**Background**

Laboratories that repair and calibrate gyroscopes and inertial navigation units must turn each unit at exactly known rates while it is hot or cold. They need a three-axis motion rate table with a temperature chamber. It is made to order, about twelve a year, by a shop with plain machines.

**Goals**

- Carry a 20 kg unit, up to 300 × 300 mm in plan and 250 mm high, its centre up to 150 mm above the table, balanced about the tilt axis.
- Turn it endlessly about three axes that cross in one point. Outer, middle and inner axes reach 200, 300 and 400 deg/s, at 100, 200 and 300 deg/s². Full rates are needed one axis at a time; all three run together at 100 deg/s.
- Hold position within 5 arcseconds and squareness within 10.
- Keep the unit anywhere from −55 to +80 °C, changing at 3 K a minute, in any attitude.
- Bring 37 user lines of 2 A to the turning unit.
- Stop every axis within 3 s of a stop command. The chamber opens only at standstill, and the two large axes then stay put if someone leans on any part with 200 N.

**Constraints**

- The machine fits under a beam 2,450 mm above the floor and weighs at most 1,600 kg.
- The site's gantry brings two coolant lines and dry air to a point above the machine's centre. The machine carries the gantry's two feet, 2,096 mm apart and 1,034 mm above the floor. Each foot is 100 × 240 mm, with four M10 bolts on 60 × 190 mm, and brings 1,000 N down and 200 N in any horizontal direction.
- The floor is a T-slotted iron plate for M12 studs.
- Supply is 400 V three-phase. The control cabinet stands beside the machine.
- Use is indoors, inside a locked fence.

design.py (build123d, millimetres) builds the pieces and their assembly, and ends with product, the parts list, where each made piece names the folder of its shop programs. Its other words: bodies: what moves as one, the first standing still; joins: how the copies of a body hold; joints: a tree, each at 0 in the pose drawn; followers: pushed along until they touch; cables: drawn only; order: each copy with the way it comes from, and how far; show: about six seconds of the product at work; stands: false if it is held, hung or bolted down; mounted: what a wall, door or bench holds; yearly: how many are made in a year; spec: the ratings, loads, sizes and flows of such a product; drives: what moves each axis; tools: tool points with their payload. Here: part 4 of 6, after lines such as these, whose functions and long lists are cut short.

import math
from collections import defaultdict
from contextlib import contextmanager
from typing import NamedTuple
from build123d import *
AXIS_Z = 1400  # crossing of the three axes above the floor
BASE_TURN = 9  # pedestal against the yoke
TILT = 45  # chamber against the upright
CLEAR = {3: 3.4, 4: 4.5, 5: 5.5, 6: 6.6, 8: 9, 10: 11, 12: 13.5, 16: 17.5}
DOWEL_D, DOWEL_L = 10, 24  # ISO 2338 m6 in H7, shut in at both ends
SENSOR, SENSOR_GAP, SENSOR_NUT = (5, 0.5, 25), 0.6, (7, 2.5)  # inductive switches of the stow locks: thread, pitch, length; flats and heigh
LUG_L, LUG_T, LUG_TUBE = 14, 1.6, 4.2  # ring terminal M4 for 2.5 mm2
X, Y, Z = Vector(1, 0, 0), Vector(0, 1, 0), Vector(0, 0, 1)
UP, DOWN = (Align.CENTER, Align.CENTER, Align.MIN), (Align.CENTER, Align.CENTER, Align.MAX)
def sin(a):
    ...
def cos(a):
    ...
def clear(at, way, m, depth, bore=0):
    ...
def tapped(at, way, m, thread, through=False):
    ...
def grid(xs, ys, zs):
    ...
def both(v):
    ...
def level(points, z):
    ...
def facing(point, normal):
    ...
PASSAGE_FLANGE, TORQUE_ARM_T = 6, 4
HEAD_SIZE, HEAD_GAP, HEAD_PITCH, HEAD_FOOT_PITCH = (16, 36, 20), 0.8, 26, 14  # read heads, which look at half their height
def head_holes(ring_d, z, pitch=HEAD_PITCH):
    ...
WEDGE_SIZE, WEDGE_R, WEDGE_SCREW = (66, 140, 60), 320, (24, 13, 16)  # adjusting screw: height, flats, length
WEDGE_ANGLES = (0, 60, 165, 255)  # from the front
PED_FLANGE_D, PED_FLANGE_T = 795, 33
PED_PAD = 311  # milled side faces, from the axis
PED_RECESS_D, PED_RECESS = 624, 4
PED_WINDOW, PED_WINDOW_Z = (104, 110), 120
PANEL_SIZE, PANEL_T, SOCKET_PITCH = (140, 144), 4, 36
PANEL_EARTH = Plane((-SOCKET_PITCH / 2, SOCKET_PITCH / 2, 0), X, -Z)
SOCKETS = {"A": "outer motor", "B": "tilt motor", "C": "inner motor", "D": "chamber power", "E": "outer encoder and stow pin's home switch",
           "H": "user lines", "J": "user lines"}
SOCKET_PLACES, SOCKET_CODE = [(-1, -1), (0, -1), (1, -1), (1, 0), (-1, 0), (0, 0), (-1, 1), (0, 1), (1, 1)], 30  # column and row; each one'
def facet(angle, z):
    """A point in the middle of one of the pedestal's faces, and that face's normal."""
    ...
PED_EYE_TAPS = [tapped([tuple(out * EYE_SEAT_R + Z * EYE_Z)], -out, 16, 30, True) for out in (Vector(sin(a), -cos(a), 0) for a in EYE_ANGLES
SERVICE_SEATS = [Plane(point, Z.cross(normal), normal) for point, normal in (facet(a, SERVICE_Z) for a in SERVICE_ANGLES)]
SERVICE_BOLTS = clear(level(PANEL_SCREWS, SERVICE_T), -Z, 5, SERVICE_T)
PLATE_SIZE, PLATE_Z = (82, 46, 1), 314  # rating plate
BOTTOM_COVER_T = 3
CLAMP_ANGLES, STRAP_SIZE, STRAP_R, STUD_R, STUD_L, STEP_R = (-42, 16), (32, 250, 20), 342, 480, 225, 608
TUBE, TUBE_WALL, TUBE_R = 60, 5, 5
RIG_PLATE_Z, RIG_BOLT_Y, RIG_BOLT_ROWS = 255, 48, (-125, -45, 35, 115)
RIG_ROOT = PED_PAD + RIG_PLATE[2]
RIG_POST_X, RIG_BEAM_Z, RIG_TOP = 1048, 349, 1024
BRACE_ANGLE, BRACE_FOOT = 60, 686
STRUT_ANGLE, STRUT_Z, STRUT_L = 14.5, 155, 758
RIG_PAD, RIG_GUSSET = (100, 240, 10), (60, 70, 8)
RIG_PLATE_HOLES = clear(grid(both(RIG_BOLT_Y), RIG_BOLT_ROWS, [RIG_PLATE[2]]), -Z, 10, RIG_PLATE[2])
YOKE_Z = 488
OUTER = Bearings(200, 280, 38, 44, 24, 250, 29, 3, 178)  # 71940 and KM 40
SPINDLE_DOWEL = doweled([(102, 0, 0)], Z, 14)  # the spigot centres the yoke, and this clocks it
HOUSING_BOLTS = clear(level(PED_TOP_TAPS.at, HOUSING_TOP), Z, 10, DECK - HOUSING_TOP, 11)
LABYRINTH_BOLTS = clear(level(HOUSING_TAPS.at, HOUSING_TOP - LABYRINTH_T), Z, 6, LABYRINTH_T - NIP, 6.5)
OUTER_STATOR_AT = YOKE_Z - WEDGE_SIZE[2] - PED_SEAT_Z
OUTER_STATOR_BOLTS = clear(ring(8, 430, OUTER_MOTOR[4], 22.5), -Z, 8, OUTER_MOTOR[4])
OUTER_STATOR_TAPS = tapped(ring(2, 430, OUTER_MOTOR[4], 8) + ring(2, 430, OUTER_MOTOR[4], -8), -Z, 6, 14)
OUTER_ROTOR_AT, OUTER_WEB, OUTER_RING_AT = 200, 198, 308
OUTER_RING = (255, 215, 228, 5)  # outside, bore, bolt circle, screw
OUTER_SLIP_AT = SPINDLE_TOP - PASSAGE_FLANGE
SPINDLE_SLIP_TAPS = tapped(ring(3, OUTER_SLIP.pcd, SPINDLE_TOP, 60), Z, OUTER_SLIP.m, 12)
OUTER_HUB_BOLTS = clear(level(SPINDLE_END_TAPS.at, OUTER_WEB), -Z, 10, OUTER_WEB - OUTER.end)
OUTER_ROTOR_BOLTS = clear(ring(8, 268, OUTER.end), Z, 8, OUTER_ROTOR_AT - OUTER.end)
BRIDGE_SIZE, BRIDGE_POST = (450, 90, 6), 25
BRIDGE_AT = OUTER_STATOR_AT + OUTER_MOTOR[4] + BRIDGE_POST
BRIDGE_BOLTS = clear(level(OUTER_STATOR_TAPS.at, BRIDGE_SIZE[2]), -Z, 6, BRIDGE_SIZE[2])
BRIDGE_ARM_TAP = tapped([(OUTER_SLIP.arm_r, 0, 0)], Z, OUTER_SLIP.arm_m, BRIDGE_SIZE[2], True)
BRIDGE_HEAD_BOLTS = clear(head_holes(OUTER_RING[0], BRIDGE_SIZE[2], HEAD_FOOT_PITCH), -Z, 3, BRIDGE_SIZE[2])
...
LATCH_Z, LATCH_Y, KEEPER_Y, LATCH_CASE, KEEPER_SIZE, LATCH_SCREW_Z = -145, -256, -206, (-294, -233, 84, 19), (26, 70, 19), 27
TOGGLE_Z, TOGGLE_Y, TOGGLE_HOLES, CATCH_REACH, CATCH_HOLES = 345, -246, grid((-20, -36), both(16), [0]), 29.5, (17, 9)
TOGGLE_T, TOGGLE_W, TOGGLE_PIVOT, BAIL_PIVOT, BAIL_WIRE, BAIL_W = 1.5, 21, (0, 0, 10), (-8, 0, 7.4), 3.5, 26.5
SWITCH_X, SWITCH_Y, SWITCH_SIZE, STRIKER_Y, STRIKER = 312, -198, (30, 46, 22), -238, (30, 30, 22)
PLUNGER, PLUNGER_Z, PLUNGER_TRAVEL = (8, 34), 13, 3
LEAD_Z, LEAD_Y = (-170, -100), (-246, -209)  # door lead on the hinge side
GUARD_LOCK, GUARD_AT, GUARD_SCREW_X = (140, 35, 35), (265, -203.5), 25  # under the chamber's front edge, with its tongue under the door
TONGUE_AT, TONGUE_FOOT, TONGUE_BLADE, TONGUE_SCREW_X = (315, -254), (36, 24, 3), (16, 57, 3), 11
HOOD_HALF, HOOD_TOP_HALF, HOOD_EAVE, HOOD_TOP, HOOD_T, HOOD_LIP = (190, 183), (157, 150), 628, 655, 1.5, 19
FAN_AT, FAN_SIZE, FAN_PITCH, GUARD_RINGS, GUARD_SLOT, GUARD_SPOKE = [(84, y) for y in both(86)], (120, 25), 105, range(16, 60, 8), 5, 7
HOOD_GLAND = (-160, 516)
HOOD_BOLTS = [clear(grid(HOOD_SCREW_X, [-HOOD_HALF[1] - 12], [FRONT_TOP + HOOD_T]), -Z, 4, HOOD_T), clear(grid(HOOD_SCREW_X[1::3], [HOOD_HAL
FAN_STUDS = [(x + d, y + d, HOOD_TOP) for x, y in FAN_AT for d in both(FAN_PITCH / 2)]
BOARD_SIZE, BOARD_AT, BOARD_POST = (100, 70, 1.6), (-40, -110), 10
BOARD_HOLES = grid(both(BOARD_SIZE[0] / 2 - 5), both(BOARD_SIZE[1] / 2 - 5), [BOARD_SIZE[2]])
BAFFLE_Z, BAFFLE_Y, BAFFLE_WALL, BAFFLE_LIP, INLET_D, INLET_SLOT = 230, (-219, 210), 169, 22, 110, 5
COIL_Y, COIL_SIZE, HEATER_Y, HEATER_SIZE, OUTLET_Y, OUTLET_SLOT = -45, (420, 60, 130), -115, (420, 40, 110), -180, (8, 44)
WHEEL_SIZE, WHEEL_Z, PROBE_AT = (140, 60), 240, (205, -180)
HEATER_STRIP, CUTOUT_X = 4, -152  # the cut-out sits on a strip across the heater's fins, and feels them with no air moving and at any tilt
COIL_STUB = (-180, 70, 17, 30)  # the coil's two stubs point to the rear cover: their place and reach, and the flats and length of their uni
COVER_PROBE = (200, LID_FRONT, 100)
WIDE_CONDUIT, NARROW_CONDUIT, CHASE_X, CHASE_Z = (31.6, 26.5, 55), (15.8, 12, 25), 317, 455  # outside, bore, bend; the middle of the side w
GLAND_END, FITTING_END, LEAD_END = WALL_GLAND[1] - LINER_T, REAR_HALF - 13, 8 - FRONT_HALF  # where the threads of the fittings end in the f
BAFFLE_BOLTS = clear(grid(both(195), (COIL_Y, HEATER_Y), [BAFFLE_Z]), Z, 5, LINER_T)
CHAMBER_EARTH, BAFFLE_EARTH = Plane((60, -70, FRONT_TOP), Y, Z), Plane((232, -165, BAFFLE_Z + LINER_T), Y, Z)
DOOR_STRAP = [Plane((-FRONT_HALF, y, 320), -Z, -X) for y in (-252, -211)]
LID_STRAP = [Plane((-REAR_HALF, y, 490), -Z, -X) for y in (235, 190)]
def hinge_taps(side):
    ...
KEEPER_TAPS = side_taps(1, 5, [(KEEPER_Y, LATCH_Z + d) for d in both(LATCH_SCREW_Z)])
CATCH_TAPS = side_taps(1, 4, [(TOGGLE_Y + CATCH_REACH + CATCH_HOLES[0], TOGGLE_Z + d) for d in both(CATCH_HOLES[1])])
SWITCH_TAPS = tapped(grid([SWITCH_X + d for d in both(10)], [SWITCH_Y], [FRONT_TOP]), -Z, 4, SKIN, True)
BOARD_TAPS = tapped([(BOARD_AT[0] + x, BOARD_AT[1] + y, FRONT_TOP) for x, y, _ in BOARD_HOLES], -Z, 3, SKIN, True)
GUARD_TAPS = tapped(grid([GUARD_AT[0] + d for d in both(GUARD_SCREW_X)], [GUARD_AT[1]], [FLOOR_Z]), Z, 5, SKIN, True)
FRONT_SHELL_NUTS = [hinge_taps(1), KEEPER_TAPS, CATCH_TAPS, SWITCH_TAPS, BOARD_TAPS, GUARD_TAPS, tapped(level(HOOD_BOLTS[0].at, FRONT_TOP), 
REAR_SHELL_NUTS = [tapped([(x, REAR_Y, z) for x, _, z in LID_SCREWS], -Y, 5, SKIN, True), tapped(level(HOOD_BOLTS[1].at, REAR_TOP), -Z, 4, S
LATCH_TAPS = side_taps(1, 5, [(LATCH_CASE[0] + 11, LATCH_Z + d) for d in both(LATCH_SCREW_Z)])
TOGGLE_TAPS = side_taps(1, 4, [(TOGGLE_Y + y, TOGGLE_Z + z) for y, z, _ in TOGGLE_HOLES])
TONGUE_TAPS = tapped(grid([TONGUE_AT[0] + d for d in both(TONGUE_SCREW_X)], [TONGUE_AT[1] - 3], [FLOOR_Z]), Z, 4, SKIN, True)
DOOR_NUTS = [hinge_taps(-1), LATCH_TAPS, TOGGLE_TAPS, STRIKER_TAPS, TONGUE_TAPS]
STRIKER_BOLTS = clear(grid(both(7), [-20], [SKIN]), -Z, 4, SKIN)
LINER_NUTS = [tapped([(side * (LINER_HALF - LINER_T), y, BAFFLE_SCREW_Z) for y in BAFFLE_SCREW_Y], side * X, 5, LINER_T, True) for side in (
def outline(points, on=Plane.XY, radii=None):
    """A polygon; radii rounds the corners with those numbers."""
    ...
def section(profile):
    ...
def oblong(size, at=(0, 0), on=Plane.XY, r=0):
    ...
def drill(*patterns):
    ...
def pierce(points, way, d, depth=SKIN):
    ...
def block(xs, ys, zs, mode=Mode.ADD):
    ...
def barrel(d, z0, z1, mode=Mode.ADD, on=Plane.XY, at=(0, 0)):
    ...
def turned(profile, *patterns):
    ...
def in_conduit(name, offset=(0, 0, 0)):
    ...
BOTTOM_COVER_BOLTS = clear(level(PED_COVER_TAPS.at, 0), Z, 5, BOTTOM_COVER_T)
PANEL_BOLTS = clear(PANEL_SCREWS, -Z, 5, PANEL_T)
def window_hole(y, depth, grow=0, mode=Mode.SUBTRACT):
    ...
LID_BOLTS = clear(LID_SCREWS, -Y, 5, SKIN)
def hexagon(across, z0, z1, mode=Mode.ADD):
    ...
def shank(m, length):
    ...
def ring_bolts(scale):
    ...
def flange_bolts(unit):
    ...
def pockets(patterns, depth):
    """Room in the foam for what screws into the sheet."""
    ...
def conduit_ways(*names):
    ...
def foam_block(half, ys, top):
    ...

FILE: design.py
def make_door_foam():
    with BuildPart() as foam:
        block(both(FRONT_HALF - SKIN), (DOOR_Y + SKIN, DOOR_BACK - LINER_T), (FLOOR_Z + SKIN, FRONT_TOP - SKIN))
        chamfer(foam.edges().filter_by(Axis.X).group_by(Axis.Y)[0], SKIN)
        block((DOOR_EDGE_R - FRONT_HALF, -FRONT_HALF), (DOOR_Y, DOOR_Y + DOOR_EDGE_R), (FLOOR_Z, FRONT_TOP), Mode.SUBTRACT)
        block((FRONT_HALF - DOOR_EDGE_R, FRONT_HALF), (DOOR_Y, DOOR_Y + DOOR_EDGE_R), (FLOOR_Z, FRONT_TOP), Mode.SUBTRACT)
        window_hole(DOOR_Y, DOOR_BACK - DOOR_Y)
        pierce([(0, DOOR_Y, LAMP_Z)], Y, LAMP_BODY, DOOR_BACK - DOOR_Y)
        pockets(DOOR_NUTS, 14)
        pierce(DOOR_POURS, Z, GROMMET[2], 6)
        pierce([(-FRONT_HALF, LEAD_Y[0], LEAD_Z[0])], X, 22, FRONT_HALF + LEAD_END)
        pierce([(0, LEAD_Y[0], LAMP_Z)], Z, 4, WINDOW_Z - LAMP_Z)
        pierce([(0, LEAD_Y[0], LAMP_Z)], -X, NARROW_CONDUIT[1], LAMP_BODY)
        conduit_ways("Door conduit")
    return foam.part


def make_cover_foam():
    with BuildPart() as foam:
        add(foam_block(REAR_HALF, (LID_FRONT + LINER_T, LID_Y - SKIN), REAR_TOP))
        pierce(LID_SCREWS, -Y, LID_POST_D, LID_Y - LID_FRONT)
        pierce(LID_POURS, Z, GROMMET[2], 6)
        pierce([(REAR_HALF, LOOP_Y[1], LOOP_Z)], -X, 36, REAR_HALF - FITTING_END)
        pierce([COVER_PROBE], Y, 18, 8)
        conduit_ways("Cover conduit")
    return foam.part


def make_window():
    with BuildPart() as window:
        window_hole(DOOR_Y - PANEL_THICK, DOOR_BACK - LINER_T - DOOR_Y + PANEL_THICK, mode=Mode.ADD)
    return window.part


def make_door_lamp():
    long = DOOR_BACK - LINER_T - DOOR_Y + PANEL_THICK
    with BuildPart() as lamp:
        revolve(section([(0, -long), (LAMP_BODY, -long, 1), (LAMP_BODY, 0), (LAMP_D, 0), (LAMP_D, 14), (0, 14)]), Axis.Z)
        fillet(lamp.edges().sort_by(Axis.Z)[-1], 12)
    return lamp.part


def hinge_leaf(side, knuckles):
    wide, long = HINGE_SIZE
    pitch, r = long / 5, HINGE_KNUCKLE / 2
    with BuildPart() as hinge:
        block((side * (r + 0.2), side * wide / 2), both(long / 2), (0, HINGE_T))
        for k in knuckles:
            ys = [(k - 2) * pitch + d for d in both(pitch / 2 - 0.05)]
            block((0, side * (r + 1)), ys, (0, HINGE_T))
            barrel(HINGE_KNUCKLE, *ys, on=Plane.ZX, at=(r, 0))
        barrel(7 if side > 0 else 7.06, *both(long / 2), Mode.ADD if side > 0 else Mode.SUBTRACT, Plane.ZX, (r, 0))
        pierce(grid([side * HINGE_HOLES[0]], HINGE_HOLES[1], [0]), Z, CLEAR[5], HINGE_T)
    return hinge.part


def make_hinge_fixed_leaf():
    return hinge_leaf(1, (0, 2, 4))


def make_hinge_moving_leaf():
    return hinge_leaf(-1, (1, 3))


LATCH_REACH, LATCH_PIN, LATCH_CAM, KEEPER_T = KEEPER_Y - LATCH_Y, 10, (10, 16), 5


def make_latch_case():
    front, back, long, high = LATCH_CASE
    with BuildPart() as case:
        extrude(oblong((back - front, long), ((front + back) / 2 - LATCH_Y, 0), r=8), high)
        chamfer(case.faces().sort_by(Axis.Z)[-1].edges(), 2)
        block((-18, back - LATCH_Y), (-long / 2, 16), (LATCH_CAM[0] - 0.2, LATCH_CAM[1] + 0.2), Mode.SUBTRACT)
        barrel(16.1, 2, high, Mode.SUBTRACT)
        drill(clear([(y - LATCH_Y, z - LATCH_Z, high) for _, y, z in LATCH_TAPS.at], -Z, 5, high, 5))
    return case.part


def make_latch_handle():
    near, far = LATCH_REACH + LATCH_PIN / 2, LATCH_REACH + 13
    with BuildPart() as handle:
        barrel(16, 2.2, 20)
        barrel(28, *LATCH_CAM)
        hook = [(0, -18), (far - 8, -18), (far, -8), (far, 13), (near + 3.5, 13), (near, 0), (near, -LATCH_PIN / 2), (0, -LATCH_PIN / 2)]
        extrude(outline(hook, Plane.XY.offset(LATCH_CAM[0])), LATCH_CAM[1] - LATCH_CAM[0], dir=Z)
        revolve(section([(0, 19.5), (38, 19.5), (38, 52, 4), (0, 52)]), Axis.Z)
        extrude(outline([(-13, 0), (-9, -108), (9, -108), (13, 0)], Plane.XY.offset(39), {1: 8, 2: 8}), 12, dir=Z)
    return handle.part


def make_latch_keeper():
    wide, long, high = KEEPER_SIZE
    with BuildPart() as keeper:
        extrude(oblong((wide, long), r=5), KEEPER_T)
        barrel(LATCH_PIN, 0, high)
        block(both(wide / 2), (16, 21), (0, high))
        block(both(wide / 2), (-8, 21), (LATCH_CAM[1] + 0.5, high))
        pierce(grid([0], both(LATCH_SCREW_Z), [0]), Z, CLEAR[5], KEEPER_T)
    return keeper.part


def make_toggle_base():
    wide, ear = TOGGLE_W - 2 * TOGGLE_T - 0.3, 6
    with BuildPart() as base:
        extrude(oblong((30, 42), (-28, 0), r=4), TOGGLE_T)
        block((-14, ear), both(wide / 2), (0, TOGGLE_PIVOT[2]))
        barrel(2 * ear, *both(wide / 2), on=Plane.ZX, at=(TOGGLE_PIVOT[2], 0))
        block((-15, -ear), both(wide), (TOGGLE_T, 20), Mode.SUBTRACT)
        block(both(ear), both(wide / 2 - TOGGLE_T), (TOGGLE_T, 20), Mode.SUBTRACT)
        barrel(4, *both(TOGGLE_W / 2 + 0.5), on=Plane.ZX, at=(TOGGLE_PIVOT[2], 0))
        pierce(TOGGLE_HOLES, Z, CLEAR[4], TOGGLE_T)
    return base.part


def make_toggle_lever():
    top = TOGGLE_PIVOT[2] + 8
    with BuildPart() as lever:
        extrude(outline([(6, 4), (6, top), (-28, top), (-52, top + 10), (-52, top + 6), (-30, top - 6), (-12, 4)], Plane.XZ, {0: 5, 1: 5}), TOGGLE_W / 2, both=True)
        block((-30, 7), both(TOGGLE_W / 2 - TOGGLE_T), (0, top - TOGGLE_T), Mode.SUBTRACT)
        block((-4, 7), both(TOGGLE_W / 2 - TOGGLE_T), (0, top), Mode.SUBTRACT)
        for d, (x, _, z) in ((4.1, TOGGLE_PIVOT), (BAIL_WIRE + 0.1, BAIL_PIVOT)):
            barrel(d, *both(TOGGLE_W), Mode.SUBTRACT, Plane.ZX, (z, x))
    return lever.part


def make_toggle_bail():
    x, _, z = BAIL_PIVOT
    end, half = CATCH_REACH + BAIL_WIRE / 2, BAIL_W / 2
    with BuildPart() as bail:
        with BuildLine():
            path = FilletPolyline((x - BAIL_WIRE / 2, -half, z), (end, -half, z), (end, half, z), (x - BAIL_WIRE / 2, half, z), radius=4.5)
        with BuildSketch(Plane(path @ 0, z_dir=X)):
            Circle(BAIL_WIRE / 2)
        sweep(path=path)
        for side in (-1, 1):
            barrel(BAIL_WIRE - 0.1, side * half, side * (TOGGLE_W / 2 - TOGGLE_T), on=Plane.ZX, at=(z, x))
    return bail.part


def make_toggle_catch():
    seat = BAIL_PIVOT[2] + 1  # the lead-in begins above the bail
    with BuildPart() as catch:
        extrude(oblong((28, 30), (9.8, 0), r=3), TOGGLE_T)
        extrude(outline([(0, 0), (0, seat), (-3.5, seat + 8), (-4.2, seat + 8), (-4.2, 0)], Plane.XZ), 7.5, both=True)
        pierce(grid([CATCH_HOLES[0]], both(CATCH_HOLES[1]), [0]), Z, CLEAR[4], TOGGLE_T)
    return catch.part


def make_door_switch():
    with BuildPart() as switch:
        extrude(oblong(SWITCH_SIZE, r=2), SWITCH_SIZE[2])
        barrel(PLUNGER[0] + 0.1, -SWITCH_SIZE[1] / 2, STRIKER_Y - SWITCH_Y + PLUNGER[1] + 1, Mode.SUBTRACT, Plane.ZX, (PLUNGER_Z, 0))
        pierce([(x - SWITCH_X, 0, 0) for x, _, _ in SWITCH_TAPS.at], Z, CLEAR[4], SWITCH_SIZE[2])
    return switch.part


def make_switch_plunger():
    return turned([(0, 0), (PLUNGER[0], 0, 1), (PLUNGER[0], PLUNGER[1]), (0, PLUNGER[1])])


def make_guard_lock():
    long, deep, high = GUARD_LOCK
    with BuildPart() as lock:
        extrude(oblong(GUARD_LOCK, r=3), -high)
        block([TONGUE_AT[0] - GUARD_AT[0] + d for d in both(TONGUE_BLADE[0] / 2 + 2)], (-deep / 2, deep / 4), [d - high / 2 for d in both(TONGUE_BLADE[2] / 2 + 1)], Mode.SUBTRACT)
        pierce(grid(both(GUARD_SCREW_X), [0], [0]), -Z, CLEAR[5], high)
    return lock.part


def make_guard_tongue():
    (wide, long, t), back, low = TONGUE_BLADE, TONGUE_FOOT[1] / 2, -GUARD_LOCK[2] / 2
    with BuildPart() as tongue:
        extrude(oblong(TONGUE_FOOT, r=2), -TONGUE_FOOT[2])
        block(both(wide / 2), (back - t, back), (low - t / 2, 0))
        block(both(wide / 2), (back - t, long), [low + d for d in both(t / 2)])
        block(both(wide / 4), (long - 14, long - 5), (low - t, low + t), Mode.SUBTRACT)  # the lock's bolt drops in here
        pierce([(x - TONGUE_AT[0], y - TONGUE_AT[1], 0) for x, y, _ in TONGUE_TAPS.at], -Z, CLEAR[4], TONGUE_FOOT[2])
    return tongue.part


def make_fan():  # frame and rotor are drawn as one
    side, deep = FAN_SIZE
    with BuildPart() as fan:
        extrude(oblong((side, side), r=6), deep)
        barrel(side - 4, 0, deep, Mode.SUBTRACT)
        barrel(42, 0, deep - 2)
        with PolarLocations(side / 3, 4):
            Box(side / 3, 4, 3, align=UP)
        with PolarLocations(38, 7):
            with Locations(Location((0, 0, deep / 2 + 1), (35, 0, 0))):
                Box(36, 26, 1.5)
        pierce(grid(both(FAN_PITCH / 2), both(FAN_PITCH / 2), [0]), Z, 4.3, deep)
    return fan.part


BLOWER_SIZE, BLOWER_FLANGE_T, WHEEL_HUB = (90, 88), 6, (38, 20)

def make_blower_motor():
    with BuildPart() as motor:
        extrude(oblong((BLOWER_FLANGE, BLOWER_FLANGE), r=8), BLOWER_FLANGE_T)
        revolve(section([(0, 0), (BLOWER_SIZE[0], 0), (*BLOWER_SIZE, 5), (0, BLOWER_SIZE[1])]), Axis.Z)
        barrel(SLEEVE_D, -BLOWER_PILOT, 0)
        barrel(BLOWER_SHAFT + 0.06, -BLOWER_PILOT, 70, Mode.SUBTRACT)
        pierce(grid(both(BLOWER_PITCH / 2), both(BLOWER_PITCH / 2), [0]), Z, CLEAR[5], BLOWER_FLANGE_T)
    return motor.part


def make_blower_shaft():
    end = WHEEL_Z + WHEEL_SIZE[1] - 2 - REAR_TOP
    with BuildPart() as shaft:
        revolve(section([(0, end), (BLOWER_SHAFT, end, 0.5), (BLOWER_SHAFT, 69.9), (0, 69.9)]), Axis.Z)
        block((BLOWER_SHAFT / 2 - 1, BLOWER_SHAFT), both(BLOWER_SHAFT), (end, end + 30), Mode.SUBTRACT)  # the flat for the set screw
    return shaft.part


WHEEL_TAP = tapped([(WHEEL_HUB[0] / 2, 0, WHEEL_SIZE[1] + WHEEL_HUB[1] / 2)], -X, 6, WHEEL_HUB[0] / 2, True)


def make_blower_wheel():
    d, high = WHEEL_SIZE
    with BuildPart() as wheel:
        barrel(d, 0, 2)
        barrel(INLET_D, 0, 2, Mode.SUBTRACT)
        barrel(d, high - 2, high)
        barrel(WHEEL_HUB[0], high, high + WHEEL_HUB[1])
        with PolarLocations((d + INLET_D) / 4, 20):
            Box(13, 1, high, rotation=(0, 0, 30), align=UP)
        barrel(BLOWER_SHAFT + 0.04, 0, high + WHEEL_HUB[1], Mode.SUBTRACT)
        drill(WHEEL_TAP)
    return wheel.part


RAIL_TAPS = tapped(grid(both(BAFFLE_BOLTS.at[-1][0]), [0], [0]), Z, 5, 10, True)


HEATER_TAP = tapped([(CUTOUT_X, 0, HEATER_SIZE[2] + HEATER_STRIP)], -Z, 8, HEATER_STRIP, True)


def tube_rows(size, rows):
    _, deep, high = size
    return [((-1) ** k * deep / 5, high - 14 - k * (high - 40) / (rows - 1)) for k in range(rows)]


COIL_ENDS = tube_rows(COIL_SIZE, 5)[::4]


def finned(size, fins, rows):
    """A coil or heater: tubes through fins, on a rail that screws to the baffle."""
    long, deep, high = size
    with BuildPart() as battery:
        block(both(long / 2), both(10), (0, 12))
        with Locations((0, 0, 11)):
            with GridLocations((long - 1) / (fins - 1), 0, fins, 1):
                Box(1, deep, high - 11, align=UP)
        for at in tube_rows(size, rows):
            barrel(10, *both(long / 2), on=Plane.YZ, at=at)
        drill(RAIL_TAPS)
    return battery.part


def make_cooling_coil():
    x, reach, flats, union = COIL_STUB
    with BuildPart() as coil:
        add(finned(COIL_SIZE, 22, 5))
        for y, z in COIL_ENDS:
            barrel(HOSE_D - 0.5, y, reach, on=Plane.ZX, at=(z, x))
            with BuildSketch(Plane((x, reach, z), X, Y)):
                RegularPolygon(flats / 2, 6, major_radius=False)
            extrude(amount=-union)
    return coil.part


def make_heater():
    long, _, high = HEATER_SIZE
    with BuildPart() as heater:
        add(finned(HEATER_SIZE, 12, 4))
        block(both(long / 2), both(12), (high, high + HEATER_STRIP))
        drill(HEATER_TAP)
    return heater.part


def make_probe():
    with BuildPart() as probe:
        hexagon(13, 0, 6)
        revolve(section([(0, -60), (4, -60, 1), (4, -10), (8, -10, 0.6), (8, 0), (6, 0), (6, 16), (0, 16)]), Axis.Z)
    return probe.part


def make_cut_out():
    return turned([*shank(8, 10), (22, 0), (22, 14, 2), (0, 14)])


# ================================================================ how it goes together
class Link(NamedTuple):
    """A frame on one of the moving bodies, in which pieces are placed."""
    body: str
    frame: Location

    def at(self, *move, body=None):
        return Link(body or self.body, self.frame * (Pos(*move) if len(move) == 3 else move[0] if move else Pos()))

    def on(self, origin, x, z):
        return self.at(Location(Plane(origin, x, z)))

    def point(self, p=(0, 0, 0)):
        return [round(v, 4) for v in (self.frame * Pos(*p)).position]

    def way(self, v):
        return [round(c, 6) for c in (self.frame * Pos(*v)).position - self.frame.position]


PLACES, BODIES, JOINS, STANDARD, ORDER = defaultdict(list), defaultdict(list), [], {}, []
SEQUENCES = [ORDER]


def copy_of(piece, link):
    PLACES[piece].append(link.frame)
    BODIES[link.body].append(f"{piece}-{len(PLACES[piece])}")
    return BODIES[link.body][-1]


def step(names, link, way, travel):
    """way: where it comes from; a list of moves for a path, or a word if it is made in place."""
    words = {"in_place": way} if isinstance(way, str) else {"path": [link.way(v) for v in way]} if isinstance(way, list) else {"from": link.way(way), "travel": travel}
    SEQUENCES[-1].append({"put": names, **words})


def put(piece, link, way=Z, travel=100, at=((0, 0, 0),), **joins):
    """Puts copies in one step; joins: how each is fastened, and to what."""
    names = [copy_of(piece, link.at(p) if isinstance(p, Location) else link.at(*p)) for p in at]
    step(names, link, way, travel)
    JOINS.extend([name, other, kind] for kind, others in joins.items() for other in others for name in names)
    return names


def put_unit(parts, way=Z, travel=100):
    """The parts of one bought unit, each on its own body."""
    names = [copy_of(piece, link) for piece, link in parts.items()]
    step(names, next(iter(parts.values())), way, travel)
    return names


@contextmanager
def group(name, link, way=Z, travel=100):
    """What is built on the bench first and goes in as one."""
    SEQUENCES.append([])
    yield
    ORDER.append({"group": name, "steps": SEQUENCES.pop()})
    step([f"@{name}"], link, way, travel)


def screws(link, holes, length, grip=0, kind="Cap screw", room=25):
    """Screws in clearance holes, or in tapped holes under a part that is grip thick."""
    m = holes.tap or next(m for m, d in CLEAR.items() if d == holes.d)
    sunk = holes.bore[1] if holes.bore else -grip
    name = f"{kind} M{m}x{length}"
    STANDARD[name] = f"{'ISO4762' if kind == 'Cap screw' else 'ISO7380'} M{m}x{length}"
    return put(name, link, -holes.way, length + max(sunk, 0) + room, [facing(Vector(p) + holes.way * sunk, -holes.way) for p in holes.at])


def buttons(link, holes, length, grip=0):
    return screws(link, holes, length, grip, "Button screw")


def dowels(link, holes, piece, out, length=DOWEL_L, way=None):
    name = "Dowel" if length == DOWEL_L else f"Dowel {holes.d}x{length}"
    STANDARD[name] = f"ISO2338 {holes.d}x{length}"
    return put(name, link, way or -holes.way, length + 5, [facing(Vector(p) + holes.way * (length - out), -holes.way) for p in holes.at], press=piece)


def sensor_tail(tap, wall):
    """Where a stow switch's lead leaves it, with its tip just short of the wall's far side."""
    return tuple(Vector(tap.at[0]) + tap.way * (wall - SENSOR_GAP - SENSOR[2]))


LOCK_SENSOR, GUIDE_SENSOR, BUSH_SENSOR = sensor_tail(LOCK_SENSOR_TAP, LOCK_WALL), sensor_tail(GUIDE_SENSOR_TAP, GUIDE_SENSOR_TAP.depth), sensor_tail(BUSH_SENSOR_TAP, BUSH_SENSOR_TAP.depth)
HOME_SENSOR = sensor_tail(HOME_SENSOR_TAP, HOME_WALL)


def stow_switch(link, tap, tail):
    put("Stow switch", link, -tap.way, 30, [facing(tail, -tap.way)])
    put("Switch nut", link, -tap.way, 30, [facing(tap.at[0], -tap.way)])


def foam_plugs(link, pours, sheet):
    put("Foam plug", link, -Z, 15, [facing(p, -Z) for p in pours], snap=sheet)


def clinch_nuts(link, patterns, sheet):
    for h in patterns:
        put(f"Clinch nut M{h.tap}", link, h.way, 15, [facing(Vector(p) + h.way * h.depth, h.way) for p in h.at], press=sheet)


def earth_stud(link, face, sheet, t=SKIN):
    stud = link.at(face.location)
    put("Earth stud", stud.at(0, 0, -t), -Z, 15, press=sheet)
    put("Ring terminal", stud, Z, 15)
    put("Nylon-insert nut", stud.at(0, 0, LUG_T), Z, 15)


def standoffs(link, taps, length):
    return put(f"Standoff M{taps.tap}x{length}", link, -taps.way, 20, [facing(p, -taps.way) for p in taps.at])


def bearing(name, fixed, turning, at, way, travel):
    return put_unit({f"{name} bearing outer ring": fixed.at(0, 0, at), f"{name} bearing balls": turning.at(0, 0, at), f"{name} bearing inner ring": turning.at(0, 0, at)}, way, travel)


def bearing_pair(name, pair, fixed, turning, way):
    """Two bearings with their spacers, pushed in from one side."""
    first, second = (pair.seat, pair.back - pair.width)[::round(way.Z)]
    rings = bearing(name, fixed, turning, first, way, 160)
    put(f"{name} outer spacer", fixed.at(0, 0, pair.seat + pair.width), way, 130)
    put(f"{name} inner spacer", turning.at(0, 0, pair.seat + pair.width), way, 130)
    return rings + bearing(name, fixed, turning, second, way, 100)


def encoder_ring(name, link, scale, length=12):
    put(f"{name} encoder ring", link, Z, 40)
    screws(link, ring_bolts(scale), length)


def read_heads(link, scale, from_top=True):
    holes = head_holes(scale[0], 0)
    put("Read head", link, Z, 40, [(x, 0, 0) for x, _, _ in holes[::2]])
    if from_top:
        screws(link, clear(level(holes, HEAD_SIZE[2]), -Z, 3, HEAD_SIZE[2]), 25)


def passage(name, unit, turning, fixed, length, travel):
    """A slip ring or union on the end of its shaft."""
    put_unit({f"{name} drum": turning, f"{name} stub": fixed}, Z, travel)
    screws(turning, flange_bolts(unit), length)


def through_sheet(piece, nut, link, t, travel=30, away=-Z):
    """A fitting with a nut behind the sheet."""
    return put(piece, link, Z, travel), put(nut, link, [-20 * Z, 60 * away], at=[Pos(0, 0, -t) * FLIP])


STUB_FRAME = Location(Plane((CHEEK_X, 0, 0), Y, X))
HALF_TURN, FLIP = Rot(0, 0, 180), Rot(180, 0, 0)
floor = Link("pedestal", Rot(0, 0, BASE_TURN))
pedestal = floor.at(0, 0, WEDGE_SIZE[2])
panel = pedestal.on((0, PED_PAD, PED_WINDOW_Z), X, Y)
outer_fixed = floor.at(Pos(0, 0, YOKE_Z) * FLIP)
yoke = Link("yoke", Pos(0, 0, YOKE_Z))
outer_turning = yoke.at(FLIP)
crossing = Link("yoke", Pos(0, 0, AXIS_Z))
cradle = crossing.at(Rot(TILT, 0, 0), body="cradle")
right_fixed, left_fixed = crossing.at(STUB_FRAME), crossing.at(HALF_TURN * STUB_FRAME)
right_turning, left_turning = cradle.at(STUB_FRAME), cradle.at(HALF_TURN * STUB_FRAME)
inner_fixed = cradle.at(Pos(0, 0, SHAFT_Z) * FLIP)
inner_turning = inner_fixed.at(body="table")
extension = cradle.at(0, 0, EXTENSION_Z, body="table")
table = cradle.at(0, 0, TABLE_Z - TABLE_T, body="table")
door = cradle.at(body="door")
latch = door.on((FRONT_HALF, LATCH_Y, LATCH_Z), Y, X)
toggle = door.on((FRONT_HALF, TOGGLE_Y, TOGGLE_Z), Y, X)
stow_guide = yoke.at(LOCK_X, -YOKE_HALF, LOCK_Z)
stow_pin = stow_guide.at(0, -LOCK_SIZE[1] / 2, LOCK_PIN_Z, body="stow pin")
thumb_screw = stow_guide.at(facing((LOCK_SIZE[0] / 2, -LOCK_SIZE[1] / 2, LOCK_KNOB_Z), X), body="stow pin")
stow_screw = right_fixed.at(0, -STOW_R, STOW_TIP, body="stow screw")
screw_guide = right_fixed.at(0, -STOW_R, TRUNNION_NECK_END)
bushes = [cradle.on(p, Y, X) for p in FRAME_BUSH_SEATS.at]
blower = cradle.at(0, BLOWER_Y, REAR_TOP)
plunger = cradle.at(facing((SWITCH_X, STRIKER_Y, FRONT_TOP + PLUNGER_Z), Y), body="plunger")
board = cradle.at(*BOARD_AT, FRONT_TOP + BOARD_POST)
supply = crossing.at(Pos(0, 0, ARCH_TOP + CHANNEL[2] + UNION_BREAK_T - AXIS_Z) * HALF_TURN)
HOSE_RISE = Vector(0, *HOSE_GLAND).normalized()


# Each big stator is drawn over its magnets along four guide rods that stand in its own screw holes, with a shim sleeve in the air gap; rods and sleeve come out once it is in its seat.
def build_outer_axis():
    with group("spindle unit", outer_fixed, -Z, 200):
        put("Bearing housing", outer_fixed)
        rings = bearing_pair("Spindle", OUTER, outer_fixed, outer_turning, -Z)
        put("Spindle", outer_turning, -Z, 200, press=rings[2::3])
        put("Spindle lock nut", outer_turning.at(0, 0, OUTER.back), Z, 50)
        put("Labyrinth cover", outer_fixed, -Z, 60)
        screws(outer_fixed, LABYRINTH_BOLTS, 16)
        stow_switch(outer_fixed, HOME_SENSOR_TAP, HOME_SENSOR)
    screws(outer_fixed, HOUSING_BOLTS, 30)
    with group("outer rotor", outer_turning, Z, 300):
        put("Spindle hub", outer_turning)
        put("Outer rotor", outer_turning.at(0, 0, OUTER_ROTOR_AT), Z, 130)
        screws(outer_turning, OUTER_ROTOR_BOLTS, 35)
    screws(outer_turning, OUTER_HUB_BOLTS, 35)
    stator = outer_fixed.at(0, 0, OUTER_STATOR_AT)
    put_unit({"Outer stator": stator, "Outer winding": stator}, Z, 260)
    screws(stator, OUTER_STATOR_BOLTS, 130)
    encoder_ring("Outer", outer_turning.at(0, 0, OUTER_RING_AT), OUTER_RING, 14)
    standoffs(stator, OUTER_STATOR_TAPS, BRIDGE_POST)
    bridge = outer_fixed.at(0, 0, BRIDGE_AT)
    with group("encoder bridge", bridge, Z, 140):
        put("Encoder bridge", bridge)
        read_heads(bridge.at(FLIP), OUTER_RING, from_top=False)
        screws(bridge, BRIDGE_HEAD_BOLTS, 12)
        standoffs(bridge, BRIDGE_ARM_TAP, 10)
    screws(bridge, BRIDGE_BOLTS, 14)
    put_unit({"Outer slip ring drum": outer_turning.at(0, 0, OUTER_SLIP_AT), "Outer slip ring stub": outer_fixed.at(0, 0, OUTER_SLIP_AT)}, -Z, 380)
    screws(outer_turning, SPINDLE_SLIP_TAPS, 16, PASSAGE_FLANGE)


def build_pedestal():
    wedges = [put("Levelling wedge", floor.at(Rot(0, 0, a) * Pos(0, -WEDGE_R, 0)))[0] for a in WEDGE_ANGLES]
    with group("pedestal", pedestal):
        casting = put("Pedestal", pedestal, rests=wedges)
        build_outer_axis()
        with group("connector panel", panel):
            earth_stud(panel, PANEL_EARTH, put("Connector panel", panel), PANEL_T)
            for letter, (column, row) in zip(SOCKETS, SOCKET_PLACES):
                put(f"Panel socket {letter}", panel.at(column * SOCKET_PITCH, -row * SOCKET_PITCH, PANEL_T), Z, 30)
        buttons(panel, PANEL_BOLTS, 12)
        for seat in SERVICE_SEATS:
            put("Service cover", pedestal.at(seat.location))
            buttons(pedestal.at(seat.location), SERVICE_BOLTS, 12)
        cover = pedestal.at(0, 0, PED_RECESS - BOTTOM_COVER_T)
        put("Bottom cover", cover, -Z)
        buttons(cover, BOTTOM_COVER_BOLTS, 10)
        for h in PED_EYE_TAPS:
            put("Pedestal eye", pedestal.on(h.at[0], h.way.cross(Z).cross(h.way), -h.way), Z, 40)
        point, normal = facet(0, PLATE_Z)
        put("Rating plate", pedestal.on(point, X, normal), glue=casting)
    for angle in CLAMP_ANGLES:  # each stud's foot is in a T-nut of the site's floor plate, which is left out
        clamp = floor.at(Rot(0, 0, angle))
        put("Step block", clamp.at(0, -STEP_R, 0))
        put("Clamp stud", clamp.at(0, -STUD_R, STUD_L))
        put("Clamp strap", clamp.at(0, -STRAP_R, WEDGE_SIZE[2] + PED_FLANGE_T), Z, 150)
        put("Nut M12", clamp.at(0, -STUD_R, WEDGE_SIZE[2] + PED_FLANGE_T + STRAP_SIZE[2]), Z, 130)


def build_outrigger(name, rig):
    def member(x, z, angle):
        return rig.on((x, 0, z), (cos(angle), 0, sin(angle)), -Y)

    root = rig.on((PED_PAD, 0, RIG_PLATE_Z), Y, X)
    with group(name, root):
        foot = put("Outrigger plate", root)
        beam = put("Outrigger beam", member(RIG_ROOT, RIG_BEAM_Z, 0), weld=foot)
        put("Outrigger strut", member(RIG_ROOT, STRUT_Z, STRUT_ANGLE), weld=foot + beam)
        post = put("Outrigger post", member(RIG_POST_X, RIG_BEAM_Z, 90), weld=beam)
        put("Outrigger brace", member(BRACE_FOOT, RIG_BEAM_Z + TUBE / 2, BRACE_ANGLE), weld=beam + post)
        pad = put("Outrigger pad", rig.at(RIG_POST_X, 0, RIG_TOP), weld=post)
        for side in (-1, 1):
            put("Outrigger gusset", rig.on((RIG_POST_X - side * RIG_GUSSET[2] / 2, side * TUBE / 2, RIG_TOP), side * Y, side * X), X, weld=post + pad)
    screws(root, RIG_PLATE_HOLES, 30)


def build_yoke():
    dowels(outer_turning, SPINDLE_DOWEL, ["Spindle-1"], 11)
    put("Yoke", yoke)
    screws(yoke, YOKE_BOLTS, 55)
    put("Ring terminal", yoke.at(YOKE_EARTH.location), [60 * Z, 60 * X, 200 * Z])
    screws(yoke, YOKE_EARTH_TAP, 10, LUG_T)
    put("Yoke hatch", yoke.at(0, 0, HATCH_Z))
    buttons(yoke.at(0, 0, HATCH_Z), HATCH_BOLTS, 12)
    put("Arm shim", yoke, at=grid(both(ARM_X), [0], [YOKE_TOP]))
    with group("stow lock", stow_guide, -Y):
        put("Stow guide", stow_guide)
        put("Stow pin", stow_pin, -Z, 60)
        put("Thumb screw", thumb_screw, Z, 25)
        stow_switch(stow_guide, LOCK_SENSOR_TAP, LOCK_SENSOR)
    screws(stow_guide, LOCK_BOLTS, 35)
    put("Index block", yoke.at(INDEX_X, -YOKE_HALF, LOCK_Z), -Y)
    screws(yoke.at(INDEX_X, -YOKE_HALF, LOCK_Z), INDEX_BOLTS, 25)


def locating_pair(fixed, turning):
    put("Locating shim", fixed.at(0, 0, MIDDLE.seat - SHIM_T), Z, 130)
    rings = bearing_pair("Trunnion", MIDDLE, fixed, turning, Z)
    put("Locating shim", fixed.at(0, 0, MIDDLE.back), Z, 40)
    return rings


def floating_bearing(fixed, turning):
    put("Floating spacer", turning.at(0, 0, MIDDLE.seat), Z, 130)
    rings = bearing("Floating", fixed, turning, MIDDLE.back - MIDDLE.width, Z, 100)
    put("Wave spring", fixed.at(0, 0, MIDDLE.back), Z, 40)
    return rings


def build_trunnion(fixed, turning, dowel, bearings):
    dowels(cradle, dowel, ["Middle frame-1"], 13)
    shaft = put("Stub shaft", turning)
    screws(turning, STUB_BOLTS, 40)
    put("Trunnion housing", fixed, Z, 200)
    JOINS.extend([shaft[0], name, "press"] for name in bearings(fixed, turning)[2::3])
    put("Trunnion clamp ring", fixed.at(0, 0, CLAMP_RING_AT), Z, 40)
    screws(fixed.at(0, 0, CLAMP_RING_AT), CLAMP_RING_BOLTS, 14)
    put("Trunnion lock nut", turning.at(0, 0, MIDDLE.back), Z, 40)


def build_cartridge():
    with group("cartridge", inner_fixed, Z, 170):
        housing = put("Cartridge", inner_fixed)
        rings = bearing_pair("Cartridge", INNER, inner_fixed, inner_turning, -Z)
        retainer = inner_fixed.at(0, 0, INNER.seat - RETAINER_T)
        put("Cartridge retainer", retainer, -Z, 30)
        screws(retainer, RETAINER_BOLTS, 16)
        put("Inner shaft", inner_turning, -Z, 130, press=rings[2::3])
        put("Cartridge lock nut", inner_turning.at(0, 0, INNER.back))
        stator = inner_fixed.at(0, 0, INNER_STATOR_AT)
        JOINS.append([put_unit({"Inner stator": stator, "Inner winding": stator})[0], *housing, "glue"])
        with group("inner rotor", inner_turning):
            hub = put("Inner hub", inner_turning)
            put("Inner rotor", inner_turning.at(0, 0, INNER_ROTOR_AT), glue=hub)
        screws(inner_turning, INNER_HUB_BOLTS, 30)
        carrier = inner_fixed.at(0, 0, CARTRIDGE_END)
        put("Grommet", carrier.at(*INNER_PLATE_WAY[:2], 0), Z, 20, press=put("Inner encoder plate", carrier))
        screws(carrier, INNER_PLATE_BOLTS, 20)
        encoder_ring("Inner", inner_turning.at(0, 0, INNER_RING_AT), INNER_RING)
        read_heads(carrier.at(0, 0, INNER_PLATE[2]), INNER_RING)
        standoffs(carrier, INNER_PLATE_TAPS[1], 40)
        arm = inner_fixed.at(Pos(0, 0, INNER_HUB_END) * Rot(0, 0, 90))
        passage("Inner slip ring", INNER_SLIP, inner_turning.at(0, 0, INNER_HUB_END), arm, 12, 180)
    screws(inner_fixed, CARTRIDGE_BOLTS, 30)
    put("Drive cover", cradle, -Z, 140)
    buttons(cradle, DRIVE_COVER_BOLTS, 10)
    shaft = cradle.at(0, 0, SHAFT_Z, body="table")
    dowels(inner_turning, SHAFT_DOWEL, ["Inner shaft-1"], 10, 20)
    drip = put("Drip ring", shaft)
    put("Foil heater", shaft.at(0, 0, DRIP_T), glue=drip)
    dowels(shaft, DRIP_DOWELS[1], drip, BREAK_T + 9, 40)
    put("Heat break", shaft.at(0, 0, DRIP_H))
    put("Break spacer", shaft, Z, 40, level(SHAFT_TOP_TAPS.at, DRIP_H))
    dowels(extension, EXTENSION_DOWELS[1], put("Extension shaft", extension), 8, 20)
    screws(extension, EXTENSION_BOLTS, 120)


def build_middle_frame():
    with group("middle frame", crossing):
        frame = put("Middle frame", cradle)
        with group("lower bush", bushes[0]):
            put("Stow bush", bushes[0])
            stow_switch(bushes[0], BUSH_SENSOR_TAP, BUSH_SENSOR)
        put("Stow bush", bushes[1])
        for bush in bushes:
            screws(bush, BUSH_BOLTS, 16)
        dowels(cradle, FRAME_RAIL_DOWELS, frame, 11)
        build_cartridge()
        build_trunnion(left_fixed, left_turning, FRAME_STUB_DOWELS[1], locating_pair)
        build_trunnion(right_fixed, right_turning, FRAME_STUB_DOWELS[0], floating_bearing)
    for fixed in (left_fixed, right_fixed):
        screws(fixed, TRUNNION_BOLTS, 40)
    for x, y, z in YOKE_ARM_DOWELS.at:
        dowels(yoke, YOKE_ARM_DOWELS._replace(at=[(x, y, z)]), ["Yoke-1"], 14, 32, [(0, 0, -45), (0, y, 0)])


def build_tilt_drive():
    with group("tilt rotor", right_turning, Z, 120):
        put("Tilt rotor hub", right_turning)
        put("Tilt rotor", right_turning.at(Pos(0, 0, TILT_ROTOR_END) * FLIP), Z, 120)
        screws(right_turning, TILT_ROTOR_BOLTS, 20)
    screws(right_turning, TILT_HUB_BOLTS, 35)
    stator = right_fixed.at(0, 0, TILT_STATOR_AT)
    put_unit({"Tilt stator": stator, "Tilt winding": stator}, Z, 130)
    screws(stator, TILT_STATOR_BOLTS, 130)
    put("Motor cover", right_fixed.at(0, 0, TRUNNION_OUT), Z, 140)
    end = right_fixed.at(0, 0, END_PLATE_AT)
    put("End plate", end)
    screws(end, END_PLATE_BOLTS, 30)
    standoffs(end, END_PLATE_TAP, 40)
    arm = right_fixed.at(Pos(0, 0, TILT_HUB_END) * Rot(0, 0, 90))
    passage("Tilt slip ring", TILT_SLIP, right_turning.at(0, 0, TILT_HUB_END), arm, 16, 160)
    cap = end.at(0, 0, END_PLATE_T)
    put("End cap", cap)
    for h in CAP_TAPS:
        put("Set screw M4x8", cap.at(facing(Vector(h.at[0]) + h.way * 0.05, -h.way)), Z, 15)
    put("Stow screw", stow_screw, Z, 170)
    with group("stow screw guide", screw_guide):
        put("Stow screw guide", screw_guide)
        stow_switch(screw_guide, GUIDE_SENSOR_TAP, GUIDE_SENSOR)
    screws(screw_guide, GUIDE_BOLTS, 28)


def build_tilt_encoder():
    carrier = left_fixed.at(0, 0, TILT_STATOR_AT)
    put("Tilt encoder plate", carrier)
    screws(carrier, TILT_PLATE_BOLTS, 25)
    put("Tilt encoder hub", left_turning)
    screws(left_turning, ENCODER_HUB_BOLTS, 25)
    encoder_ring("Tilt", left_turning.at(0, 0, TILT_RING_AT), TILT_RING)
    read_heads(carrier.at(0, 0, TILT_PLATE[2]), TILT_RING)
    standoffs(carrier, TILT_PLATE_TAPS[1], 90)
    seat = left_turning.at(0, 0, ENCODER_HUB_END)
    with group("union heat break", seat, Z, STUB_LAGGING_L + 120):
        put("Stub lagging", seat.at(0, 0, -UNION_SPIGOT - STUB_LAGGING_L), -Z, 20, glue=put("Union heat break", seat))
    arm = left_fixed.at(Pos(0, 0, UNION_AT) * Rot(0, 0, 90))
    passage("Rotary union", UNION, left_turning.at(0, 0, UNION_AT), arm, 30, 40)
    standoffs(carrier, TILT_PLATE_TAPS[2], COVER_POST)
    end = left_fixed.at(0, 0, TRUNNION_OUT + ENCODER_COVER_L)
    with group("encoder cover", end, Z, 130):
        band = put("Encoder cover", left_fixed.at(0, 0, TRUNNION_OUT))
        put("Encoder cover end", end, weld=band)
    buttons(end, COVER_END_BOLTS, 12)
    put("Set screw M20x20", left_fixed.at(0, -STOW_R, TRUNNION_NECK_END), Z, 30)


def lifting_eyes(eyes, shell):
    put("Eye plate", cradle.at(0, 0, -SKIN - EYE_PLATE[2]), -Z, 40, eyes, weld=shell)
    put("Chamber eye", cradle, Z, 30, [Location(Plane(eye, Y, Z)) for eye in eyes])

def build_rear_shell():
    rear = put("Rear shell", cradle)
    put("Floor bar", cradle, -Y, 450, grid(both(RAIL_X), [SHELL_MID], [FLOOR_Z + SKIN]), weld=rear)
    lifting_eyes(REAR_EYES, rear)
    clinch_nuts(cradle, REAR_SHELL_NUTS, rear)
    earth_stud(cradle, LID_STRAP[1], rear)
    put("Blower plate", cradle.at(0, BLOWER_Y, REAR_TOP - SKIN - BLOWER_PLATE[2]), -Y, 250, weld=rear)
    fitting, _ = through_sheet("Flanged conduit fitting", "Thin nut M20", cradle.on((REAR_HALF, LOOP_Y[0], LOOP_Z), Y, X), SKIN, away=-Y - Z)
    put("Probe conduit", cradle, [-10 * Z, -200 * Y], glue=fitting)
    feed, hose, duct = (put(f"{name} conduit", cradle, -Y, 220) for name in ("Feed", "Hose", "Roof"))
    put("Joint frame", cradle, -Y, weld=rear)
    top = Vector(*FEED_AT, REAR_TOP - SKIN) - Vector(in_conduit("Feed conduit", Y)[-1])
    put("Duct grommet", cradle.at(*DUCT_AT, REAR_TOP), Z, 15, snap=rear, glue=duct)
    for port in (cradle.on((REAR_HALF, 0, 0), Y, X), cradle.on((*FEED_AT, REAR_TOP), top, Z)):
        put("Cable grommet", port, Z, 15, snap=rear, glue=feed)
    put("Hose grommet", cradle.on((-REAR_HALF, 0, 0), HOSE_RISE, -X), Z, 15, snap=rear, glue=hose)
    return rear


def build_front_shell():
    front = put("Front shell", cradle)
    lifting_eyes(FRONT_EYES, front)
    clinch_nuts(cradle, FRONT_SHELL_NUTS, front)
    for face in (CHAMBER_EARTH, DOOR_STRAP[1]):
        earth_stud(cradle, face, front)
    _, nut = through_sheet("Cable gland", "Thin nut M12", cradle.on((-FRONT_HALF, LEAD_Y[1], LEAD_Z[1]), Y, -X), SKIN)
    put("Lead conduit", cradle, [-10 * Z, 220 * Y], glue=nut)
    return front


def build_chamber_body():
    with group("chamber", cradle, Z, 640):
        liner = put("Liner floor", cradle)
        roof = put("Liner roof", cradle, weld=liner)
        put("Shaft collar", cradle.at(0, 0, FLOOR_Z + SKIN), -Z, glue=liner)
        clinch_nuts(cradle, LINER_NUTS, roof)
        through_sheet("Roof gland", "Gland nut", cradle.on((*DUCT_AT, LINER_ROOF - LINER_T), X, -Z), LINER_T)
        through_sheet("Hose gland", "Gland nut", cradle.on((LINER_T - LINER_HALF, *HOSE_GLAND), HOSE_RISE, X), LINER_T)
        put("Liner post", cradle, -Z, at=level(MOUNT_BOLTS.at, LINER_FLOOR - POST_L), glue=liner)
        with group("rear shell", cradle, Y, 450):
            rear = build_rear_shell()
        with group("front shell", cradle, -Y, 240):
            front = build_front_shell()
        buttons(cradle, STEP_BOLTS, 10)
        put("Blower sleeve", cradle.at(0, BLOWER_Y, LINER_ROOF), Z, 140, glue=roof)
        faces = [cradle.on((0, y, LINER_MID), X, way * Y) for y, way in ((FRONT_Y, -1), (REAR_Y, 1))]
        for face in faces:
            put("Breaker frame", face.at(0, 0, -SKIN), glue=liner + roof)
        put("Chamber foam", cradle, "poured", glue=liner + roof + rear + front)
        foam_plugs(cradle, SHELL_POURS, rear)
        for y, way, shell, face in zip((FRONT_Y, REAR_Y), (-1, 1), (front, rear), faces):
            put("Inner gasket", face, glue=shell)
            put("Outer gasket", cradle.on((0, y, (FRONT_TOP + FLOOR_Z) / 2), X, way * Y), glue=shell)
    screws(cradle, MOUNT_BOLTS, 120)


def build_chamber_inside():
    seat, lift = cradle.at(0, 0, LINER_FLOOR + LINER_T), [(0, 0, 220), (0, -400, 0)]
    with group("seal carrier", seat, lift):
        carrier = put("Seal carrier", seat)
        for top, way in ((CARRIER_FLANGE, -Z), (SEAL[2] - CARRIER_L, Z)):  # both lips point to the chamber
            put("Lip seal", seat.at(Pos(0, 0, top) * FLIP), way, 30, press=carrier)
    put("Seal ring", seat.at(0, 0, CARRIER_FLANGE), lift)
    buttons(seat.at(0, 0, CARRIER_FLANGE), SEAL_RING_BOLTS, 20)
    socket = extension.at(DSUB_SEAT.location)
    put("User socket", socket, Z, 300)
    put("Jack post", socket, Z, 300, grid(both(DSUB_PITCH / 2), [0], [1]))
    put_unit({"Blower motor": blower, "Blower shaft": blower.at(body="blower")}, Z, 240)
    screws(blower, BLOWER_TAPS._replace(at=level(BLOWER_TAPS.at, 0)), 14, BLOWER_FLANGE_T)
    wheel = cradle.at(0, BLOWER_Y, WHEEL_Z, body="blower")
    put("Blower wheel", wheel, [(0, 0, -40), (0, -450, 0)])
    put("Set screw M6x10", wheel, [20 * X, -400 * Y], at=[facing(WHEEL_TAP.at[0], X)])
    with group("air handler", cradle, [(0, 0, -175), (0, -500, 0)]):
        earth_stud(cradle, BAFFLE_EARTH, put("Baffle", cradle), LINER_T)
        put("Cooling coil", cradle.at(0, COIL_Y, BAFFLE_Z + LINER_T), Z, 180)
        put("Heater", cradle.at(0, HEATER_Y, BAFFLE_Z + LINER_T), Z, 180)
        buttons(cradle, BAFFLE_BOLTS, 10)
        through_sheet("Probe", "Thin nut M8", cradle.at(*PROBE_AT, BAFFLE_Z + LINER_T), LINER_T, 230)
        put("Cut-out", cradle.at(0, HEATER_Y, BAFFLE_Z + LINER_T), Z, 80, HEATER_TAP.at)
    for h in LINER_NUTS:
        buttons(cradle, h, 8, LINER_T)
    put("Table", table, [(0, 0, 20), (0, -500, 0)])
    screws(table, TABLE_BOLTS, 16)
    lid = table.at(0, 0, TABLE_T - TABLE_WELL[1] + TABLE_LEDGE)
    put("Table gasket", lid.at(0, 0, -TABLE_LEDGE), [(0, 0, 30), (0, -400, 0)])
    put("Table lid", lid, [(0, 0, 30), (0, -400, 0)])
    buttons(lid, TABLE_LID_BOLTS, 12)


def build_covers():
    with group("rear cover", cradle, Y):
        cover = put("Rear cover", cradle)
        earth_stud(cradle, LID_STRAP[0], cover)
        put("Cover post", cradle, -Y, 100, [facing((x, REAR_Y, z), Y) for x, _, z in LID_SCREWS], glue=cover)
        fitting, _ = through_sheet("Conduit fitting", "Thin nut M20", cradle.on((REAR_HALF, LOOP_Y[1], LOOP_Z), Y, X), SKIN, away=-X)
        put("Cover conduit", cradle, -Y, glue=fitting)
        with group("rear cover liner", cradle, -Y):
            liner = put("Rear cover liner", cradle, glue=cover)
            through_sheet("Probe", "Thin nut M8", cradle.at(facing(Vector(COVER_PROBE) + Y * LINER_T, Y)), LINER_T, 70)
        put("Cover foam", cradle, "poured", glue=cover + liner)
        foam_plugs(cradle, LID_POURS, cover)
    screws(cradle, LID_BOLTS, 75)
    standoffs(cradle, BOARD_TAPS, BOARD_POST)
    put("Interface board", board)
    buttons(board, tapped(level(BOARD_HOLES, 0), -Z, 3, 6), 6, BOARD_SIZE[2])
    with group("fan housing", cradle, Z, 160):
        hood = put("Fan housing", cradle)
        put("Fan stud", cradle, Z, 45, [facing(p, -Z) for p in FAN_STUDS], press=hood)
        put("Fan", cradle, -Z, 160, [facing((*p, HOOD_TOP - HOOD_T), -Z) for p in FAN_AT])
        put("Nylon-insert nut", cradle, -Z, 130, [facing(p, -Z) for p in level(FAN_STUDS, HOOD_TOP - HOOD_T - FAN_SIZE[1])])
        through_sheet("Cable gland", "Thin nut M12", cradle.on((HOOD_HALF[0], *HOOD_GLAND), Y, X), HOOD_T)
    for holes in HOOD_BOLTS:
        buttons(cradle, holes, 8)
    put_unit({"Door switch": cradle.at(SWITCH_X, SWITCH_Y, FRONT_TOP), "Switch plunger": plunger})
    buttons(cradle, SWITCH_TAPS, 30, SWITCH_SIZE[2])


def build_door():
    with group("door", door, -Y):
        pan = put("Door", door)
        clinch_nuts(door, DOOR_NUTS, pan)
        earth_stud(door, DOOR_STRAP[0], pan)
        _, nut = through_sheet("Cable gland", "Thin nut M12", door.on((-FRONT_HALF, LEAD_Y[0], LEAD_Z[0]), Y, -X), SKIN)
        put("Door conduit", door, Y, glue=nut)
        liner = put("Door liner", door, Y, glue=pan)
        panel = put("Door panel", door, -Y, glue=pan)
        put("Window", door, -Y, 130, glue=liner)
        put("Window frame", door.on((0, DOOR_Y - PANEL_THICK, WINDOW_Z), X, -Y), glue=panel)
        put("Door lamp", door.on((0, DOOR_Y - PANEL_THICK, LAMP_Z), X, -Y), Z, 130, glue=panel + liner)
        put("Door foam", door, "poured", glue=pan + liner)
        foam_plugs(door, DOOR_POURS, pan)
        striker = door.at(SWITCH_X, STRIKER_Y, FRONT_TOP)
        put("Switch striker", striker)
        buttons(striker, STRIKER_BOLTS, 8)
    for z in HINGE_Z:
        hinge = cradle.on((-FRONT_HALF, SEAM_Y, z), Y, -X)
        put_unit({"Hinge fixed leaf": hinge, "Hinge moving leaf": hinge.at(body="door")}, [5 * Z, -200 * X])
    buttons(cradle, hinge_taps(1), 8, HINGE_T)
    buttons(door, hinge_taps(-1), 8, HINGE_T)
    put_unit({"Latch keeper": cradle.on((FRONT_HALF, KEEPER_Y, LATCH_Z), Y, X), "Latch case": latch, "Latch handle": latch.at(body="latch handle")}, [5 * Z, -200 * X])
    screws(cradle, KEEPER_TAPS, 10, KEEPER_T, "Button screw", 70)
    screws(door, LATCH_TAPS, 20, LATCH_CASE[3] - 5)
    put_unit({"Toggle base": toggle, "Toggle lever": toggle.at(body="toggle lever"), "Toggle bail": toggle.at(body="toggle bail"), "Toggle catch": toggle.at(CATCH_REACH, 0, 0, body="cradle")})
    buttons(door, TOGGLE_TAPS, 8, TOGGLE_T)
    buttons(cradle, CATCH_TAPS, 8, TOGGLE_T)
    put_unit({"Guard lock": cradle.at(*GUARD_AT, FLOOR_Z), "Guard tongue": door.at(*TONGUE_AT, FLOOR_Z)}, -Z, 60)
    screws(cradle, GUARD_TAPS, 40, GUARD_LOCK[2])
    buttons(door, TONGUE_TAPS, 8, TONGUE_FOOT[2])


def build_weights():
    for name, side, patterns in (("Right", 1, SIDE_WEIGHT_BOLTS[:2]), ("Left", -1, SIDE_WEIGHT_BOLTS[2:])):
        weight = cradle.at(side * sum(SIDE_WEIGHT_X) / 2, 0, 0)
        put(f"{name} side weight", weight, -Y, 200)
        for holes, length in zip(patterns, (35, 55)):
            screws(weight, holes, length)
    for seat in COUNTERWEIGHT_SEATS:
        put("Counterweight", cradle.at(seat.location))
        screws(cradle.at(seat.location), COUNTERWEIGHT_BOLTS, 60)
    dowels(cradle, FRAME_WEIGHT_DOWELS, ["Middle frame-1"], 13)
    for x, y, z in FRAME_STUD_TAPS.at:
        put("Front weight" if y < 0 else "Rear weight", cradle.at(Pos(x, y, z) * Rot(0, 0, 180 * (x < 0))), [15 * Z, 200 * X])
    top = FRAME_TOP + WEIGHT_SIZE[1]
    put("Weight stud", cradle, Z, 240, level(FRAME_STUD_TAPS.at, top + WASHER_T + WEIGHT_STUD_OUT))
    put("Nut M16", cradle, Z, 100, level(FRAME_STUD_TAPS.at, top - WEIGHT_NUT_SEAT[1]))
    trims = level(FRAME_STUD_TAPS.at, top + WASHER_T)
    for k, p in enumerate(trims):
        with group(f"trim weight {k + 1}", cradle, Z, 80):
            put("Weight washer", cradle.at(*p).at(0, 0, -WASHER_T), -Z, 10, glue=put("Trim weight", cradle.at(*p)))
    put("Set screw M8x25", cradle, Y, 35, [facing(Vector(p) + Vector(TRIM_LOCK_TAP.at[0]) - Y, Y) for p in trims])
